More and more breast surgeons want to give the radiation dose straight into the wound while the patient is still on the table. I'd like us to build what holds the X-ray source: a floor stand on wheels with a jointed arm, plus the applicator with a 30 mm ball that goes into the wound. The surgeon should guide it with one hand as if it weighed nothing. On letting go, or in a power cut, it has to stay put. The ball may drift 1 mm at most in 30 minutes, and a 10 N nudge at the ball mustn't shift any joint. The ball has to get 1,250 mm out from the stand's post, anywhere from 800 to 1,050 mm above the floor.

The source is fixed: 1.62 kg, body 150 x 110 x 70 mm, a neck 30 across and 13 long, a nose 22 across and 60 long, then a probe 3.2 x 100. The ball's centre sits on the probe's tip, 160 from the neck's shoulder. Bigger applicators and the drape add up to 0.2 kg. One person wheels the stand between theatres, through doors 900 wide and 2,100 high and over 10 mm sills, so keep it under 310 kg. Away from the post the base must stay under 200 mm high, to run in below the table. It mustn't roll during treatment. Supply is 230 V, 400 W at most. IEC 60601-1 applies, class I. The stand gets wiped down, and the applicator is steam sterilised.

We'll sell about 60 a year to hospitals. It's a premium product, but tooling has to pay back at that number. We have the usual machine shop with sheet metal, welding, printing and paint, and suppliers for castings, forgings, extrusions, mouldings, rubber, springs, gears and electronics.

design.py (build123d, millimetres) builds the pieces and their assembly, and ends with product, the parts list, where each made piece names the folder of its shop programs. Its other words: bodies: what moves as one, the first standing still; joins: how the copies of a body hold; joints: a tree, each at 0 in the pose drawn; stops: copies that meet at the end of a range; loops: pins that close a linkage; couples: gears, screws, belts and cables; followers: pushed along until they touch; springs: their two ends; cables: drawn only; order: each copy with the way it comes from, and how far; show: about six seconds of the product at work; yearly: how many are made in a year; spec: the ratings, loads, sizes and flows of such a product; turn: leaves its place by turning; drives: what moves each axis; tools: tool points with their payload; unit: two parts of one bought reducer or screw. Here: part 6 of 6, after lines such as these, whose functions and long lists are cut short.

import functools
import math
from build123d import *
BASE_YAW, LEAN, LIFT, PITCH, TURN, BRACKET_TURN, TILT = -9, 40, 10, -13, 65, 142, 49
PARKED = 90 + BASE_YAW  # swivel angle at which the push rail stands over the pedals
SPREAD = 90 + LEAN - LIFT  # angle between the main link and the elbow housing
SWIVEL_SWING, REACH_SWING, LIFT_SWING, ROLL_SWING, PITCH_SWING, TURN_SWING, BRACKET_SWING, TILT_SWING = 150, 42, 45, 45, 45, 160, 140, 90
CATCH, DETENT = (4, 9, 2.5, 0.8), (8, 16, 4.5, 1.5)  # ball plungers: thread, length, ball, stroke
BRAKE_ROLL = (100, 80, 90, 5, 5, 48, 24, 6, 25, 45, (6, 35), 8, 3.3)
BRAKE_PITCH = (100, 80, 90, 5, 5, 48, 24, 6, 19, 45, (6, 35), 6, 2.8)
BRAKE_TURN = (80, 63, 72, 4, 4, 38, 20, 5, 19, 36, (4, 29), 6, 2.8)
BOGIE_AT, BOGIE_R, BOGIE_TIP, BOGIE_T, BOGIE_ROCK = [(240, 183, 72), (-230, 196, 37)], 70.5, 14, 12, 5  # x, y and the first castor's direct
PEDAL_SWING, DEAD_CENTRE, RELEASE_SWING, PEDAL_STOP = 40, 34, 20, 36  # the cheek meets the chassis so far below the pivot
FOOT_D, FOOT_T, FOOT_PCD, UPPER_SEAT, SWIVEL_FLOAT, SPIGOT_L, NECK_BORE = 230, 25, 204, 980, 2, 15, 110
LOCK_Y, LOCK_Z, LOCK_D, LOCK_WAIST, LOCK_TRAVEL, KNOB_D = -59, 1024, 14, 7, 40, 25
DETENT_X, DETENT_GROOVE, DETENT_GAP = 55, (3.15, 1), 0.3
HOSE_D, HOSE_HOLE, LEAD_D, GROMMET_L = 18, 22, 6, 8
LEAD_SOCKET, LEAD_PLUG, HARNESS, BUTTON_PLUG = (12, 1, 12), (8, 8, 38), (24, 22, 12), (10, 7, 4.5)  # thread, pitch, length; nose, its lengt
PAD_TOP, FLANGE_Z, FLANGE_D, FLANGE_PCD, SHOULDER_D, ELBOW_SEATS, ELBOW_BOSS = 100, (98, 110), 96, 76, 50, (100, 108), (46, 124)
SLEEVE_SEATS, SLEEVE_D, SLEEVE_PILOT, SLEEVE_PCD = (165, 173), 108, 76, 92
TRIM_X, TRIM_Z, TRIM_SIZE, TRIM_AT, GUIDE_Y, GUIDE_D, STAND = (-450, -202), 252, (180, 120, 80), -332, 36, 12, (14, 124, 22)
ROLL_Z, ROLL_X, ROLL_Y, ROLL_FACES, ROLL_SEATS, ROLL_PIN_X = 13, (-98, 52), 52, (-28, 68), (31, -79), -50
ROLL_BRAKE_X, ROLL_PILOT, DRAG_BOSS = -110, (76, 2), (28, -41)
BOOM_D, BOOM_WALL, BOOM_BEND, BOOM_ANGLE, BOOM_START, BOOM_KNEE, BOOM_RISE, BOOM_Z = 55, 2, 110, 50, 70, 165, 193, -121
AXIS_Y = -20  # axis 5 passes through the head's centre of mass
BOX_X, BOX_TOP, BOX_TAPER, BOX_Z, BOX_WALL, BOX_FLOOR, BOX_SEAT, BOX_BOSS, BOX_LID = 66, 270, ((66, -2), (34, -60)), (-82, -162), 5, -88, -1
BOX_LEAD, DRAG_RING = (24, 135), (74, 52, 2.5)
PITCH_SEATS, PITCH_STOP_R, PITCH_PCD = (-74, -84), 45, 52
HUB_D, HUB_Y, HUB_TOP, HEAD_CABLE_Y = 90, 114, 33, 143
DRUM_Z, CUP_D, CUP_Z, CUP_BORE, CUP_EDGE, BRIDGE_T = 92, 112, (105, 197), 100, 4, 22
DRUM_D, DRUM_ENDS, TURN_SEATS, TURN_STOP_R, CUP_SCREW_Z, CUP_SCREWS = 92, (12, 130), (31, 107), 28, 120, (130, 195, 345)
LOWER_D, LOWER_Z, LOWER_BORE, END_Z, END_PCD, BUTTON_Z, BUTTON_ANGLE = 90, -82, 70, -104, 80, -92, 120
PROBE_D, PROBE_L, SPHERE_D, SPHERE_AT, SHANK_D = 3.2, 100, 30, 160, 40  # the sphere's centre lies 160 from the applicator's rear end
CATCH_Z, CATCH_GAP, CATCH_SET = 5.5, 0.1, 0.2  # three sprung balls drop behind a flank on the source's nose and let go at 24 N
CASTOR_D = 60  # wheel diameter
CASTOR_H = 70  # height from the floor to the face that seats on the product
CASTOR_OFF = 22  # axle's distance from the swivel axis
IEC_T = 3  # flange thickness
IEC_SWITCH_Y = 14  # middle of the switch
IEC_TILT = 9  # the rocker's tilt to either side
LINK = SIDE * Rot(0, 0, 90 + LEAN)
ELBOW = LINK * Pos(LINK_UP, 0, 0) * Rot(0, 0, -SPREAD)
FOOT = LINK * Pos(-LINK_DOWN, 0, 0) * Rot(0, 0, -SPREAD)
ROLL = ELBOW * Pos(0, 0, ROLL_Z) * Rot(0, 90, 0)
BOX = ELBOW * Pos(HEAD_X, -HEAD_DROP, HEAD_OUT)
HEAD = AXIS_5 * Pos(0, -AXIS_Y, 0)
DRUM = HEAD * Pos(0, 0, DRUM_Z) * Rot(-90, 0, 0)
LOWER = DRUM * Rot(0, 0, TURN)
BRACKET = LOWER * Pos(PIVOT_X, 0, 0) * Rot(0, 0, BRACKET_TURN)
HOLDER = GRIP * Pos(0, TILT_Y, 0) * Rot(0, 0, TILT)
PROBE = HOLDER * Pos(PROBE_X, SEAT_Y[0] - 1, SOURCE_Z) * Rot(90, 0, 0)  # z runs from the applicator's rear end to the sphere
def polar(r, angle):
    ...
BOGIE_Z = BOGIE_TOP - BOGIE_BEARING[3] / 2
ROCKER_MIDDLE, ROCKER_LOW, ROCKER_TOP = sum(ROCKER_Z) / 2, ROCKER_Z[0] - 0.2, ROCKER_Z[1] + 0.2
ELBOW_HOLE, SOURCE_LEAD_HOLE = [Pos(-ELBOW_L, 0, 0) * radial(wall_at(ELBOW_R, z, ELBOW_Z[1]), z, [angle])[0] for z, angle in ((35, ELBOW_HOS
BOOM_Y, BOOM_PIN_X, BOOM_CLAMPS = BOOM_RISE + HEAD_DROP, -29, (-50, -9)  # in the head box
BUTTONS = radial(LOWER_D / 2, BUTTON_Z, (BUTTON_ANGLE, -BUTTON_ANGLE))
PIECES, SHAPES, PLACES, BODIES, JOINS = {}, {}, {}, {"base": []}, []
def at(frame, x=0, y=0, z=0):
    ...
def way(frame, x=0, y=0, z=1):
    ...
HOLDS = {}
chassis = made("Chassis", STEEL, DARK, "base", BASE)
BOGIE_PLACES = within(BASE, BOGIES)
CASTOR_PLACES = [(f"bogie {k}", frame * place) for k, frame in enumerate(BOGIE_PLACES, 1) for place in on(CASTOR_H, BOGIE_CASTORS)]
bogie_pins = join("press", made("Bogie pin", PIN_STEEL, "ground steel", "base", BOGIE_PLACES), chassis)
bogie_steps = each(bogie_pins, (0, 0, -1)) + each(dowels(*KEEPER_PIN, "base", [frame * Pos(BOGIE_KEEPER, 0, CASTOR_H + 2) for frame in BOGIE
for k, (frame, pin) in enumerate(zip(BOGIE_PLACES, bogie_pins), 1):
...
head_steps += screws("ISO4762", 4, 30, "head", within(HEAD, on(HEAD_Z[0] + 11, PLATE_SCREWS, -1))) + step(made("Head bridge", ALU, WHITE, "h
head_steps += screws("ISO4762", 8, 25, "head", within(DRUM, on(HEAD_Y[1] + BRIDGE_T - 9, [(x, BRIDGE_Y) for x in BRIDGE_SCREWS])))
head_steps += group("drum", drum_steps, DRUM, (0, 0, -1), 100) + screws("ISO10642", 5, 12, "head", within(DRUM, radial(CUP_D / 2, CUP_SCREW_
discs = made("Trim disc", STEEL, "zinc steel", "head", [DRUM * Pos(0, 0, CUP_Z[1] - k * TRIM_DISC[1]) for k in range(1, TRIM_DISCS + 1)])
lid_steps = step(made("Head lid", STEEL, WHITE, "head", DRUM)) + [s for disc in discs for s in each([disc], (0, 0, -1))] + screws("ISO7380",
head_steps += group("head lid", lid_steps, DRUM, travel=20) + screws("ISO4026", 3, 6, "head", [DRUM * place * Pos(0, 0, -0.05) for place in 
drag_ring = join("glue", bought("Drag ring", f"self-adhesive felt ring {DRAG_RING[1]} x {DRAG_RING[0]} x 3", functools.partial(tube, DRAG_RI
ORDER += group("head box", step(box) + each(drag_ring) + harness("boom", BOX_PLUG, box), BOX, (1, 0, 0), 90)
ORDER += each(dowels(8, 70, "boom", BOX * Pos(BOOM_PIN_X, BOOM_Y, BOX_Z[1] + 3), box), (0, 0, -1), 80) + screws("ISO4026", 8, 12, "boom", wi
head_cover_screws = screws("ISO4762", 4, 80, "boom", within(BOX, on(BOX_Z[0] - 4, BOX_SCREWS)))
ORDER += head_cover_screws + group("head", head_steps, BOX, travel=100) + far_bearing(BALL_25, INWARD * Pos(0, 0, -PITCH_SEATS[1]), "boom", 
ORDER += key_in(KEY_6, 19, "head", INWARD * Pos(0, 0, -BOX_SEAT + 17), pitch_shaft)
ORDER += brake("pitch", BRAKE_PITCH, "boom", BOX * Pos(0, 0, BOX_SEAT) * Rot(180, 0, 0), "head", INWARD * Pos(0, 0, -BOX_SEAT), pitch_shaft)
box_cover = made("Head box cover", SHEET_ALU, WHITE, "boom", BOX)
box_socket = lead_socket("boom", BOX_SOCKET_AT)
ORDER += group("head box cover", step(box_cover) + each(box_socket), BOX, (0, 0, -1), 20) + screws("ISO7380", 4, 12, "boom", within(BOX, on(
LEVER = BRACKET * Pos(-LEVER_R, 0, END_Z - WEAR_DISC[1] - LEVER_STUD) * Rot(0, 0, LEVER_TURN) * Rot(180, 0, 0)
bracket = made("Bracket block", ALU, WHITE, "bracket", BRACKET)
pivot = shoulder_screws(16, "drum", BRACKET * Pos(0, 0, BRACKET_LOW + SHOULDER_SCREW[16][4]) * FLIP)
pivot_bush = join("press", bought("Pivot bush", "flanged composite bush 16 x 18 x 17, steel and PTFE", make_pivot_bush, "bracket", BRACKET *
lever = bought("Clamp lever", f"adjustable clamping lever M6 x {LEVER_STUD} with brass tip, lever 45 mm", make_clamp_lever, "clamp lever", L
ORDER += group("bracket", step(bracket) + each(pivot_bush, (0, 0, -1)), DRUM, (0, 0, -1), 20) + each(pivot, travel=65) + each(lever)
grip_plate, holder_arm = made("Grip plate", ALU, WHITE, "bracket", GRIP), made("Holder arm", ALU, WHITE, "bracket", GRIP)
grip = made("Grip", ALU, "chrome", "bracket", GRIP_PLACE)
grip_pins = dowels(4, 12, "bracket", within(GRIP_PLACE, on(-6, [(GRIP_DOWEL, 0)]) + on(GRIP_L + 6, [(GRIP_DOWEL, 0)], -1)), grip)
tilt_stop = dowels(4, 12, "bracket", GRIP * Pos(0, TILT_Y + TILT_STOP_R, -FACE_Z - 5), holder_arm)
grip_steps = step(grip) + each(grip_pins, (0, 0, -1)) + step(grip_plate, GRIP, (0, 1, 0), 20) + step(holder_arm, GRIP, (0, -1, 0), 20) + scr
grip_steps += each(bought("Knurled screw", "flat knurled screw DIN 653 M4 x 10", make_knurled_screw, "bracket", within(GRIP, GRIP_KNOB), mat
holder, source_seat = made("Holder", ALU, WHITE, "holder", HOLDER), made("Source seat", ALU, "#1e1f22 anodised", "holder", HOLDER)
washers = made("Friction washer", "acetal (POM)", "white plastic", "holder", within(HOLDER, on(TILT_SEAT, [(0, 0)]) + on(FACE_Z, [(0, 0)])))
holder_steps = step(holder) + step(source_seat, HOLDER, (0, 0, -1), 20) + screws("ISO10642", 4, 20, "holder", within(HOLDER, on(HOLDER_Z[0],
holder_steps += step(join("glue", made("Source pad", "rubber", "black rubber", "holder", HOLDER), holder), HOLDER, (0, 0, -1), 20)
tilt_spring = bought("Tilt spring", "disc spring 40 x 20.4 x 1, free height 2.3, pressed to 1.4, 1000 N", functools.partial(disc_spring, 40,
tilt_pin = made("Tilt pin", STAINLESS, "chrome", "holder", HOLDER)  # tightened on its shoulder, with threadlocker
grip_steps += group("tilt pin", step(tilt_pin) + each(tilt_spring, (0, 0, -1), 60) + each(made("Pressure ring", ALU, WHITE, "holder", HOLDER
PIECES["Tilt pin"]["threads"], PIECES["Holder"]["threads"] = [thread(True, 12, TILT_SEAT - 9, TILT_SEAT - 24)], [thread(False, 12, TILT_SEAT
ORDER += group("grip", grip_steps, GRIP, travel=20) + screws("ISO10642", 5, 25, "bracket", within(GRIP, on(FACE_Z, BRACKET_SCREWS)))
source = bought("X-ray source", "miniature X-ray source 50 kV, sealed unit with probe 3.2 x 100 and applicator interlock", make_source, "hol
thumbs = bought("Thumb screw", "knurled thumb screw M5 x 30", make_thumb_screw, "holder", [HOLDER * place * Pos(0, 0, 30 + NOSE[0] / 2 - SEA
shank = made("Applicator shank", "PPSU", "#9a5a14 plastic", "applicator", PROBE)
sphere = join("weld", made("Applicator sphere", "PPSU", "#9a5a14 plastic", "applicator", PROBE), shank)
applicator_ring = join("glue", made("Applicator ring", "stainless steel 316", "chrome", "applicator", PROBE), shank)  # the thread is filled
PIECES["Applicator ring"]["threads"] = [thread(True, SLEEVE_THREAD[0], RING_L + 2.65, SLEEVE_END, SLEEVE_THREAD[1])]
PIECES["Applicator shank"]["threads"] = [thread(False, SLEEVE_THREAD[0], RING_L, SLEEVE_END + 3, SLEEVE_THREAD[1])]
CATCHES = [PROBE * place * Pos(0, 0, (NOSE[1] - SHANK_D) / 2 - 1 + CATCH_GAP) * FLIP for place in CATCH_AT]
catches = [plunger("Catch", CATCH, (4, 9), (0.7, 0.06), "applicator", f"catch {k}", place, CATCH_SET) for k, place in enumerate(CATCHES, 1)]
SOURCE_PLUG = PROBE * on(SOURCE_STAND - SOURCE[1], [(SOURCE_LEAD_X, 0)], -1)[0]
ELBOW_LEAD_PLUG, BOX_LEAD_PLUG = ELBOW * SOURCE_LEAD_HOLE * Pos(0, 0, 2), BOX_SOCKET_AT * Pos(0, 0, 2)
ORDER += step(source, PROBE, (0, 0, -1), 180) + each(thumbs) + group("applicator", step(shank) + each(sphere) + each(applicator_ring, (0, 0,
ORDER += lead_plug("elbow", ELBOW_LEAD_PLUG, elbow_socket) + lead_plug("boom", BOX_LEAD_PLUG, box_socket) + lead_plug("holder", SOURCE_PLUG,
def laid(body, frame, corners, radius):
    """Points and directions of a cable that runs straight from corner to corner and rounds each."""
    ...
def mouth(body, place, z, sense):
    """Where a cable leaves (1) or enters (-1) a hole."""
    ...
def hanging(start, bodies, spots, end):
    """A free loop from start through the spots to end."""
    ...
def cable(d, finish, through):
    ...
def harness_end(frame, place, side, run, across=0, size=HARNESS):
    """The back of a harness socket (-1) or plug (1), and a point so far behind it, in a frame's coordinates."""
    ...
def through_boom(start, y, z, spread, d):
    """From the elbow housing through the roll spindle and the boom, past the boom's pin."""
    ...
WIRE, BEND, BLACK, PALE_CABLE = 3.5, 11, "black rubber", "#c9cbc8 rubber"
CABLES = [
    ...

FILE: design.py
    cable(WIRE, BLACK, laid("elbow", ELBOW, [*harness_end(ELBOW, ELBOW_PLUG, 1, 20, 6), (ROLL_BRAKE_X - 16, 58, ROLL_Z), (ROLL_BRAKE_X - 16, BRAKE_ROLL[1] / 2, ROLL_Z)], BEND)),
    *[cable(WIRE, BLACK, through_boom([*harness_end(ELBOW, ELBOW_PLUG, 1, 20, -3 - 3 * s), (-253 - 3 * s, 45, ROLL_Z + 2 * s), (-253 - 3 * s, 3.6, ROLL_Z + 2 * s)], 3.6, 2 * s, 10.5 + 1.5 * s, WIRE)
            + laid("boom", BOX, [(8, BOOM_Y + 10.5 + 1.5 * s, BOOM_Z + 2 * s), (45 + 4 * s, BOOM_Y + 10.5 + 1.5 * s, BOOM_Z + 2 * s), *harness_end(BOX, BOX_PLUG, -1, 22, -4 * s)[::-1]], BEND)) for s in (1, -1)],
    cable(WIRE, BLACK, laid("boom", BOX, [*harness_end(BOX, BOX_PLUG, 1, 25, 4), (38, 100, -123), (0, 75, -122), (0, BRAKE_PITCH[1] / 2, -122)], BEND)),
    cable(WIRE, BLACK, laid("boom", BOX, [*harness_end(BOX, BOX_PLUG, 1, 25, -4), (46, 100, -128), (14, 75, -158.4), (0, 0, -158.4), (0, 0, -140)], BEND)
          + laid("head", HEAD, [(0, AXIS_Y, -60), (0, AXIS_Y, -28.2), (0, HEAD_CABLE_Y - 3, -30), (0, HEAD_CABLE_Y - 3, DRUM_Z - BRAKE_TURN[1] / 2)], BEND)),
    *[cable(2.4, "grey plastic", laid("head", DRUM, [(-1.4 * s, y, z) for y, z in ((BRAKE_TURN[1] / 2, HEAD_CABLE_Y - 1), (40, HEAD_CABLE_Y - 1), (40, 172), (0, 172), (0, 160))], 7.5)
            + laid("drum", LOWER, [(0, 1.4 * s, 0), (0, 1.4 * s, -30), (19, 20 * s, -45), *harness_end(LOWER, place, -1, 9, size=BUTTON_PLUG)[::-1]], 7.5)) for s, place in zip((1, -1), BUTTON_PLUGS)],
    *[cable(1.6, finish, laid("drum", LOWER, [*harness_end(LOWER, place * Pos(0, 0, k), 1, 14, size=BUTTON_PLUG), (-16, (6 - k) * s, -58 + k), *[(*polar(r, s * BUTTON_ANGLE), BUTTON_Z - k) for r in (8 - k, LOWER_D / 2 - 16)]], 6))
      for s, place in zip((1, -1), BUTTON_PLUGS) for k, finish in ((1, "red plastic"), (-1, "grey plastic"))],
    # The source's lead, in three lengths; the last is 1 m long, and its loop pays out as the head's joints turn
    cable(LEAD_D, PALE_CABLE, hanging([["base", [-1180, -360, 3], [0.7, 0.6, 0.3]]], 3 * ["base"] + ["elbow"], [(-1075, -280, 150), (-905, -170, 505), (-795, -70, 855), (-690, 0, 1232)], mouth("elbow", ELBOW_LEAD_PLUG, LEAD_PLUG[2], -1))),
    cable(LEAD_D, PALE_CABLE, through_boom([at(SOURCE_LEAD_HOLE, z=z) for z in (-LEAD_SOCKET[2], -40)], -3.3, 0, -11, LEAD_D)
          + laid("boom", BOX, [(2, BOOM_Y - 11, BOOM_Z), (BOX_LEAD[0], BOOM_Y - 11, BOOM_Z), (*BOX_LEAD, BOOM_Z), (*BOX_LEAD, BOX_Z[1] - BOX_LID + LEAD_SOCKET[2])], 19)),
    cable(LEAD_D, PALE_CABLE, hanging(mouth("boom", BOX_LEAD_PLUG, LEAD_PLUG[2], 1), 7 * ["boom"] + ["holder"], [(676, 210, 1745), (704, 185, 1625), (655, 174, 1535), (604, 185, 1625), (646, 210, 1712), (688, 218, 1610), (625, 150, 1500), (575, 80, 1470)],
                                      mouth("holder", SOURCE_PLUG, LEAD_PLUG[2], -1))),
]


def placed(name):
    shape = SHAPES[name]()
    return [place * shape for place in PLACES[name]]


if __name__ == "__main__":
    assembly = Compound(children=[
        *placed("Chassis"),  # Chassis
        *placed("Bogie pin"),  # Bogie pin
        *placed("Dowel 10x30"),  # Dowel 10x30
        *placed("Bogie"),  # Bogie
        *placed("Bogie bearing ring"),  # Bogie bearing ring
        *placed("Bogie bearing ball"),  # Bogie bearing ball
        *placed("Circlip 15"),  # Circlip 15
        *placed("Castor stem"),  # Castor stem
        *placed("Castor hood"),  # Castor hood
        *placed("Castor left wheel"),  # Castor left wheel
        *placed("Castor right wheel"),  # Castor right wheel
        *placed("Pedal shaft"),  # Pedal shaft
        *placed("Pedal washer"),  # Pedal washer
        *placed("Pedal"),  # Pedal
        *placed("Pedal tread"),  # Pedal tread
        *placed("Pedal bar"),  # Pedal bar
        *placed("Pedal cam"),  # Pedal cam
        *placed("Pedal block"),  # Pedal block
        *placed("Cap screw M6x30"),  # Cap screw M6x30
        *placed("Lever shaft"),  # Lever shaft
        *placed("Floor lever"),  # Floor lever
        *placed("Floor arm"),  # Floor arm
        *placed("Pad beam"),  # Pad beam
        *placed("Cam roller stud"),  # Cam roller stud
        *placed("Cam roller"),  # Cam roller
        *placed("Floor pad"),  # Floor pad
        *placed("Thin nut M8"),  # Thin nut M8
        *placed("Lever block"),  # Lever block
        *placed("Lever spring"),  # Lever spring
        *placed("Washer M10"),  # Washer M10
        *placed("Thin nut M10x1"),  # Thin nut M10x1
        *placed("Release rocker"),  # Release rocker
        *placed("Rocker spring"),  # Rocker spring
        *placed("Rocker block"),  # Rocker block
        *placed("Shoulder screw 12x25"),  # Shoulder screw 12x25
        *placed("Harness socket"),  # Harness socket
        *placed("Harness plug"),  # Harness plug
        *placed("Cap screw M8x40"),  # Cap screw M8x40
        *placed("Column foot"),  # Column foot
        *placed("Column tube"),  # Column tube
        *placed("Column head"),  # Column head
        *placed("Spindle tube"),  # Spindle tube
        *placed("Spindle head"),  # Spindle head
        *placed("Spindle foot"),  # Spindle foot
        *placed("Bearing BS2-2210 outer ring"),  # Bearing BS2-2210 outer ring
        *placed("Bearing BS2-2210 inner ring"),  # Bearing BS2-2210 inner ring
        *placed("Bearing 2208 outer ring"),  # Bearing 2208 outer ring
        *placed("Bearing 2208 inner ring"),  # Bearing 2208 inner ring
        *placed("Tab washer MB8"),  # Tab washer MB8
        *placed("Lock nut KM8"),  # Lock nut KM8
        *placed("Key 8x7x25"),  # Key 8x7x25
        *placed("Arm brake magnet"),  # Arm brake magnet
        *placed("Arm brake rotor"),  # Arm brake rotor
        *placed("Cap screw M8x25"),  # Cap screw M8x25
        *placed("Cap screw M12x45"),  # Cap screw M12x45
        *placed("Shroud"),  # Shroud
        *placed("Shroud block"),  # Shroud block
        *placed("Long rib"),  # Long rib
        *placed("Front rib"),  # Front rib
        *placed("Side rib"),  # Side rib
        *placed("Base insert"),  # Base insert
        *placed("Cap screw M6x40"),  # Cap screw M6x40
        *placed("Turret"),  # Turret
        *placed("Lock rod"),  # Lock rod
        *placed("Detent plunger"),  # Detent plunger
        *placed("Detent ball"),  # Detent ball
        *placed("Lock knob"),  # Lock knob
        *placed("Reach shaft"),  # Reach shaft
        *placed("Stop buffer"),  # Stop buffer
        *placed("Cap screw M8x30"),  # Cap screw M8x30
        *placed("Push rail"),  # Push rail
        *placed("Rail rose"),  # Rail rose
        *placed("Countersunk screw M5x16"),  # Countersunk screw M5x16
        *placed("Main link"),  # Main link
        *placed("Stop pin"),  # Stop pin
        *placed("Bore circlip 68"),  # Bore circlip 68
        *placed("Foot axle"),  # Foot axle
        *placed("Elbow housing"),  # Elbow housing
        *placed("Roll block"),  # Roll block
        *placed("Elbow shaft"),  # Elbow shaft
        *placed("Roll spindle"),  # Roll spindle
        *placed("Lead socket"),  # Lead socket
        *placed("Hose grommet"),  # Hose grommet
        *placed("Countersunk screw M8x25"),  # Countersunk screw M8x25
        *placed("Cap screw M8x20"),  # Cap screw M8x20
        *placed("Bearing 32008 outer ring"),  # Bearing 32008 outer ring
        *placed("Bearing 32008 inner ring"),  # Bearing 32008 inner ring
        *placed("Grease shield 32008"),  # Grease shield 32008
        *placed("Tie rod"),  # Tie rod
        *placed("Elbow crank"),  # Elbow crank
        *placed("Foot sleeve"),  # Foot sleeve
        *placed("Eye bearing outer ring"),  # Eye bearing outer ring
        *placed("Eye bearing inner ring"),  # Eye bearing inner ring
        *placed("Crank pin"),  # Crank pin
        *placed("Link cover"),  # Link cover
        *placed("Cover boss"),  # Cover boss
        *placed("Cover pillar"),  # Cover pillar
        *placed("Elbow cap"),  # Elbow cap
        *placed("Crank washer"),  # Crank washer
        *placed("Countersunk screw M6x16"),  # Countersunk screw M6x16
        *placed("Link foot cover"),  # Link foot cover
        *placed("Electronics housing"),  # Electronics housing
        *placed("Power supply"),  # Power supply
        *placed("Terminal cover"),  # Terminal cover
        *placed("Earth tag"),  # Earth tag
        *placed("Toothed lock washer M4"),  # Toothed lock washer M4
        *placed("Standoff"),  # Standoff
        *placed("Keypad"),  # Keypad
        *placed("Brake board"),  # Brake board
        *placed("Countersunk screw M4x12"),  # Countersunk screw M4x12
        *placed("Cap screw M4x8"),  # Cap screw M4x8
        *placed("Button screw M3x6"),  # Button screw M3x6
        *placed("Bonding stud"),  # Bonding stud
        *placed("Toothed lock washer M6"),  # Toothed lock washer M6
        *placed("Bonding tag"),  # Bonding tag
        *placed("Nut M6"),  # Nut M6
        *placed("Mains inlet"),  # Mains inlet
        *placed("Mains rocker"),  # Mains rocker
        *placed("Electronics cover"),  # Electronics cover
        *placed("Earth stud"),  # Earth stud
        *placed("Nut M4"),  # Nut M4
        *placed("Countersunk screw M3x8"),  # Countersunk screw M3x8
        *placed("Button screw M4x12"),  # Button screw M4x12
        *placed("Mains plug"),  # Mains plug
        *placed("Hood floor"),  # Hood floor
        *placed("Cap screw M5x14"),  # Cap screw M5x14
        *placed("Hood"),  # Hood
        *placed("Hood post"),  # Hood post
        *placed("Dome lamp"),  # Dome lamp
        *placed("Weight arm"),  # Weight arm
        *placed("Trim weight"),  # Trim weight
        *placed("Guide stand"),  # Guide stand
        *placed("Guide bush"),  # Guide bush
        *placed("Guide bar"),  # Guide bar
        *placed("Trim gearbox"),  # Trim gearbox
        *placed("Trim motor"),  # Trim motor
        *placed("Trim motor shaft"),  # Trim motor shaft
        *placed("Trim screw"),  # Trim screw
        *placed("Trim nut"),  # Trim nut
        *placed("Bearing 608 outer ring"),  # Bearing 608 outer ring
        *placed("Bearing 608 inner ring"),  # Bearing 608 inner ring
        *placed("Bearing retainer"),  # Bearing retainer
        *placed("Cap screw M3x16"),  # Cap screw M3x16
        *placed("Cap screw M4x12"),  # Cap screw M4x12
        *placed("Locking nut M8"),  # Locking nut M8
        *placed("Counterweight"),  # Counterweight
        *placed("Cap screw M10x30"),  # Cap screw M10x30
        *placed("Tail weight"),  # Tail weight
        *placed("Countersunk screw M8x100"),  # Countersunk screw M8x100
        *placed("Cap screw M6x80"),  # Cap screw M6x80
        *placed("Hub weight"),  # Hub weight
        *placed("Cap screw M8x35"),  # Cap screw M8x35
        *placed("Weight arm cover"),  # Weight arm cover
        *placed("Cover post"),  # Cover post
        *placed("Countersunk screw M5x30"),  # Countersunk screw M5x30
        *placed("Boom"),  # Boom
        *placed("Stop sleeve"),  # Stop sleeve
        *placed("Key 8x7x20"),  # Key 8x7x20
        *placed("Roll brake ring"),  # Roll brake ring
        *placed("Roll brake magnet"),  # Roll brake magnet
        *placed("Roll brake rotor"),  # Roll brake rotor
        *placed("Cap screw M5x30"),  # Cap screw M5x30
        *placed("Drag pad"),  # Drag pad
        *placed("Drag springs"),  # Drag springs
        *placed("Set screw M12x12"),  # Set screw M12x12
        *placed("Elbow cover"),  # Elbow cover
        *placed("Head box"),  # Head box
        *placed("Head arm"),  # Head arm
        *placed("Pitch shaft"),  # Pitch shaft
        *placed("Upper drum"),  # Upper drum
        *placed("Turn shaft"),  # Turn shaft
        *placed("Dowel 6x22"),  # Dowel 6x22
        *placed("Dowel 4x14"),  # Dowel 4x14
        *placed("Set screw M4x6"),  # Set screw M4x6
        *placed("Bearing 6005 outer ring"),  # Bearing 6005 outer ring
        *placed("Bearing 6005 inner ring"),  # Bearing 6005 inner ring
        *placed("Tab washer MB5"),  # Tab washer MB5
        *placed("Lock nut KM5"),  # Lock nut KM5
        *placed("Key 6x6x16"),  # Key 6x6x16
        *placed("Turn brake magnet"),  # Turn brake magnet
        *placed("Turn brake rotor"),  # Turn brake rotor
        *placed("Lower drum"),  # Lower drum
        *placed("Cap screw M5x20"),  # Cap screw M5x20
        *placed("Drum end"),  # Drum end
        *placed("Release button"),  # Release button
        *placed("Release button head"),  # Release button head
        *placed("Dowel 6x16"),  # Dowel 6x16
        *placed("Wear disc"),  # Wear disc
        *placed("Locking nut M12"),  # Locking nut M12
        *placed("Wide washer M4"),  # Wide washer M4
        *placed("Button socket"),  # Button socket
        *placed("Button plug"),  # Button plug
        *placed("Cap screw M4x25"),  # Cap screw M4x25
        *placed("Cap screw M6x20"),  # Cap screw M6x20
        *placed("Head plate"),  # Head plate
        *placed("Pitch weight"),  # Pitch weight
        *placed("Cap screw M6x25"),  # Cap screw M6x25
        *placed("Cap screw M4x30"),  # Cap screw M4x30
        *placed("Head bridge"),  # Head bridge
        *placed("Countersunk screw M5x12"),  # Countersunk screw M5x12
        *placed("Trim disc"),  # Trim disc
        *placed("Head lid"),  # Head lid
        *placed("Button screw M4x18"),  # Button screw M4x18
        *placed("Set screw M3x6"),  # Set screw M3x6
        *placed("Drag ring"),  # Drag ring
        *placed("Dowel 8x70"),  # Dowel 8x70
        *placed("Set screw M8x12"),  # Set screw M8x12
        *placed("Cap screw M4x80"),  # Cap screw M4x80
        *placed("Pitch brake magnet"),  # Pitch brake magnet
        *placed("Pitch brake rotor"),  # Pitch brake rotor
        *placed("Cap screw M5x16"),  # Cap screw M5x16
        *placed("Head box cover"),  # Head box cover
        *placed("Bracket block"),  # Bracket block
        *placed("Shoulder screw 16x40"),  # Shoulder screw 16x40
        *placed("Pivot bush"),  # Pivot bush
        *placed("Clamp lever"),  # Clamp lever
        *placed("Grip plate"),  # Grip plate
        *placed("Holder arm"),  # Holder arm
        *placed("Grip"),  # Grip
        *placed("Dowel 4x12"),  # Dowel 4x12
        *placed("Cap screw M6x130"),  # Cap screw M6x130
        *placed("Knurled screw"),  # Knurled screw
        *placed("Holder"),  # Holder
        *placed("Source seat"),  # Source seat
        *placed("Friction washer"),  # Friction washer
        *placed("Countersunk screw M4x20"),  # Countersunk screw M4x20
        *placed("Source pad"),  # Source pad
        *placed("Tilt spring"),  # Tilt spring
        *placed("Tilt pin"),  # Tilt pin
        *placed("Pressure ring"),  # Pressure ring
        *placed("Countersunk screw M5x25"),  # Countersunk screw M5x25
        *placed("X-ray source"),  # X-ray source
        *placed("Thumb screw"),  # Thumb screw
        *placed("Applicator shank"),  # Applicator shank
        *placed("Applicator sphere"),  # Applicator sphere
        *placed("Applicator ring"),  # Applicator ring
        *placed("Catch plunger"),  # Catch plunger
        *placed("Catch ball"),  # Catch ball
        *placed("Lead plug"),  # Lead plug
    ])


def hinge(name, on_body, moves, frame, swing=None, middle=0, axis=(0, 0, 1), **more):
    limits = {"range": [middle - swing, middle + swing]} if swing else {}
    return {"name": name, "type": "hinge", "on": on_body, "moves": moves, "at": at(frame), "axis": way(frame, *axis), **limits, **more}


def slide(name, on_body, moves, frame, limits, axis=(0, 0, 1), **more):
    return {"name": name, "type": "slide", "on": on_body, "moves": moves, "at": at(frame), "axis": way(frame, *axis), "range": limits, **more}


TRIM_TRAVEL = [TRIM_X[0] - TRIM_AT + TRIM_SIZE[0] / 2, TRIM_X[1] - TRIM_AT - TRIM_SIZE[0] / 2]
JOINTS = [
    hinge("swivel", "base", "turret", Pos(0, 0, UPPER_SEAT), SWIVEL_SWING, PARKED, holds_by=HOLDS["swivel"]),
    hinge("reach", "turret", "main link", LINK, REACH_SWING, LEAN, (0, 0, -1), holds_by=HOLDS["reach"]),
    hinge("lift", "main link", "elbow", ELBOW * Pos(0, 0, ELBOW_SEATS[0]), LIFT_SWING, SPREAD - 90, holds_by=HOLDS["lift"], after={"reach": LEAN}),  # braked at the link's foot, through the tie rod
    hinge("weight arm", "main link", "weight arm", FOOT * Pos(0, 0, SLEEVE_SEATS[0]), holds_by=HOLDS["lift"]),
    hinge("tie rod", "elbow", "tie rod", TIE),
    hinge("roll", "elbow", "boom", ROLL, ROLL_SWING, holds_by=HOLDS["roll"]),
    hinge("pitch", "boom", "head", BOX * Pos(0, 0, PITCH_SEATS[0]), PITCH_SWING, -PITCH, holds_by=HOLDS["pitch"]),
    hinge("turn", "head", "drum", DRUM * Pos(0, 0, TURN_SEATS[0]), TURN_SWING, holds_by=HOLDS["turn"]),
    {**hinge("clamp", "bracket", "clamp lever", LEVER), "type": "screw", "pitch": 1, "range": [0, 60]},
    hinge("bracket", "drum", "bracket", BRACKET * Pos(0, 0, END_Z), BRACKET_SWING, 90 - BRACKET_TURN, holds_by=lever + wear_disc, after={"clamp": 60}),
    hinge("tilt", "bracket", "holder", HOLDER, TILT_SWING, -TILT, holds_by=washers[:1] + holder_arm),
    slide("applicator", "holder", "applicator", PROBE, [0, SPHERE_AT + 5], comes_out=True, holds_by=catches[0][1:] + source),

    *[slide(f"catch {k}", "applicator", f"catch {k}", place, [CATCH_SET - CATCH[3], CATCH_SET], holds_by=catches[k - 1]) for k, place in enumerate(CATCHES, 1)],
    slide("trim", "weight arm", "trim weight", TRIM, TRIM_TRAVEL),
    hinge("trim screw", "weight arm", "trim screw", MOTOR),
    slide("lock", "turret", "lock rod", LOCK, [0, LOCK_TRAVEL], (0, 0, -1), holds_by=detent[1:] + lock_rod, after={"swivel": PARKED}),
    slide("detent ball", "turret", "detent ball", DETENT_PLACE, [-DETENT_GAP - DETENT_DROP, DETENT[3] - DETENT_GAP - DETENT_DROP], holds_by=detent),
    hinge("mains switch", "turret", "mains switch", INLET_PLACE * Pos(0, IEC_SWITCH_Y, IEC_T - 1), IEC_TILT, IEC_TILT, (0, 1, 0), holds_by=inlet),
    hinge("left pedal", "base", "left pedal", PEDAL_AXIS, PEDAL_SWING / 2, PEDAL_SWING / 2, (0, -1, 0), holds_by=cam + roller),
    hinge("right pedal", "base", "right pedal", PEDAL_AXIS, RELEASE_SWING / 2, RELEASE_SWING / 2, (0, -1, 0), holds_by=bars["right pedal"] + rocker),
    hinge("floor lever", "base", "floor lever", HINGE, 2.5, 2.5, (0, 0, -1)),
    hinge("cam roller", "floor lever", "cam roller", ROLLER),
    hinge("rocker", "base", "rocker", ROCKER * Pos(0, 0, ROCKER_MIDDLE), 11, 11),
    *[slide(f"button {k}", "drum", f"button {k}", LOWER * place, [0, 2], (0, 0, -1), holds_by=buttons[k - 1]) for k, place in enumerate(BUTTONS, 1)],
    *[{"name": f"bogie {k}", "type": "ball", "on": "base", "moves": f"bogie {k}", "at": at(frame, z=BOGIE_Z), "axis": [0, 0, 1], "holds_by": "load",
       "range": {"tilt": [-BOGIE_ROCK, BOGIE_ROCK], "lean": [-BOGIE_ROCK, BOGIE_ROCK], "turn": [-1, 1]}} for k, frame in enumerate(BOGIE_PLACES, 1)],
    *[hinge(f"castor {k}", bogie, f"castor {k}", place) for k, (bogie, place) in enumerate(CASTOR_PLACES, 1)],
    *[hinge(f"{side} wheel {k}", f"castor {k}", f"{side} wheel {k}", place * Pos(CASTOR_OFF, 0, CASTOR_D / 2 - CASTOR_H), axis=(0, 1, 0)) for k, (_, place) in enumerate(CASTOR_PLACES, 1) for side in ("left", "right")],
]
RANGES = {joint["name"]: joint.get("range") for joint in JOINTS}
STOPS = {"swivel": [swivel_pin + column_head] * 2, "reach": [reach_pin + [buffer] for buffer in reach_buffers], "lift": [lift_pin + [buffer] for buffer in lift_buffers[::-1]], "roll": [roll_stop + roll_block] * 2,
         "pitch": [pitch_pin + box] * 2, "turn": [turn_pin + upper_drum] * 2, "bracket": [bracket_pin + bracket] * 2, "tilt": [tilt_stop + holder] * 2, "trim": [trim_weight + stands[:1], trim_weight + stands[1:]],
         "lock": [knobs[:1] + turret, knobs[1:] + turret], "left pedal": [pedals["left pedal"] + chassis] * 2, "right pedal": [pedals["right pedal"] + chassis, rocker + rocker_stop]}

product = {
    "name": "Floor stand for an intraoperative X-ray source",
    "yearly": 60,
    "pieces": PIECES,
    "bodies": BODIES,
    "joins": JOINS,
    "joints": JOINTS,
    "stops": [{"joint": name, "at": end, "between": pair} for name, pairs in STOPS.items() for end, pair in zip(RANGES[name], pairs)],
    "loops": [{"between": ["tie rod", "weight arm"], "at": at(TIE_ENDS[1]), "axis": way(LINK)}],
    "couples": [{"follows": "trim screw", "drive": "trim", "ratio": 180, "between": lead_screw + trim_nut, "unit": True}],
    "followers": [{"joint": "floor lever", "between": roller + cam, "toward": -1}, {"joint": "rocker", "between": rocker + bars["right pedal"], "toward": -1},
                  {"joint": "detent ball", "between": detent[1:] + lock_rod, "toward": 1}, *[{"joint": f"catch {k}", "between": unit[1:] + source, "toward": 1} for k, unit in enumerate(catches, 1)]],
    "springs": SPRINGS,
    # The board limits the motor to 0.5 A and 0.3 N m, which on a lead of 2 at 30 % gives 280 N; 300 rpm gives 10 mm a second.
    "drives": [{"joint": "trim", "by": gearbox + motor_shaft, "rated": 280, "peak": 280, "speed": 10, "brake": True}],
    "tools": [{"on": sphere[0], "at": at(PROBE, 0, 0, SPHERE_AT), "payload_kg": 0.2}],  # the source is drawn; this is the largest applicator's extra mass and the drape
    "cables": CABLES,
    "order": ORDER,
    "show": [{"move": {"swivel": -25, "reach": 42, "lift": 48, "pitch": 6, "tilt": -TILT}, "seconds": 2},
             {"move": {"reach": 62, "lift": 42, "roll": 12, "pitch": 32, "turn": 70}, "seconds": 2},
             {"move": {"reach": 64, "lift": 38, "roll": 0, "pitch": 38, "trim": 36}, "seconds": 1},
             {"move": {"swivel": 0, "reach": 0, "lift": 0, "pitch": 0, "turn": 0, "tilt": 0, "trim": 0}, "seconds": 2}],
    "spec": {"grams": 276800, "volts": 230, "watts": 400},
}
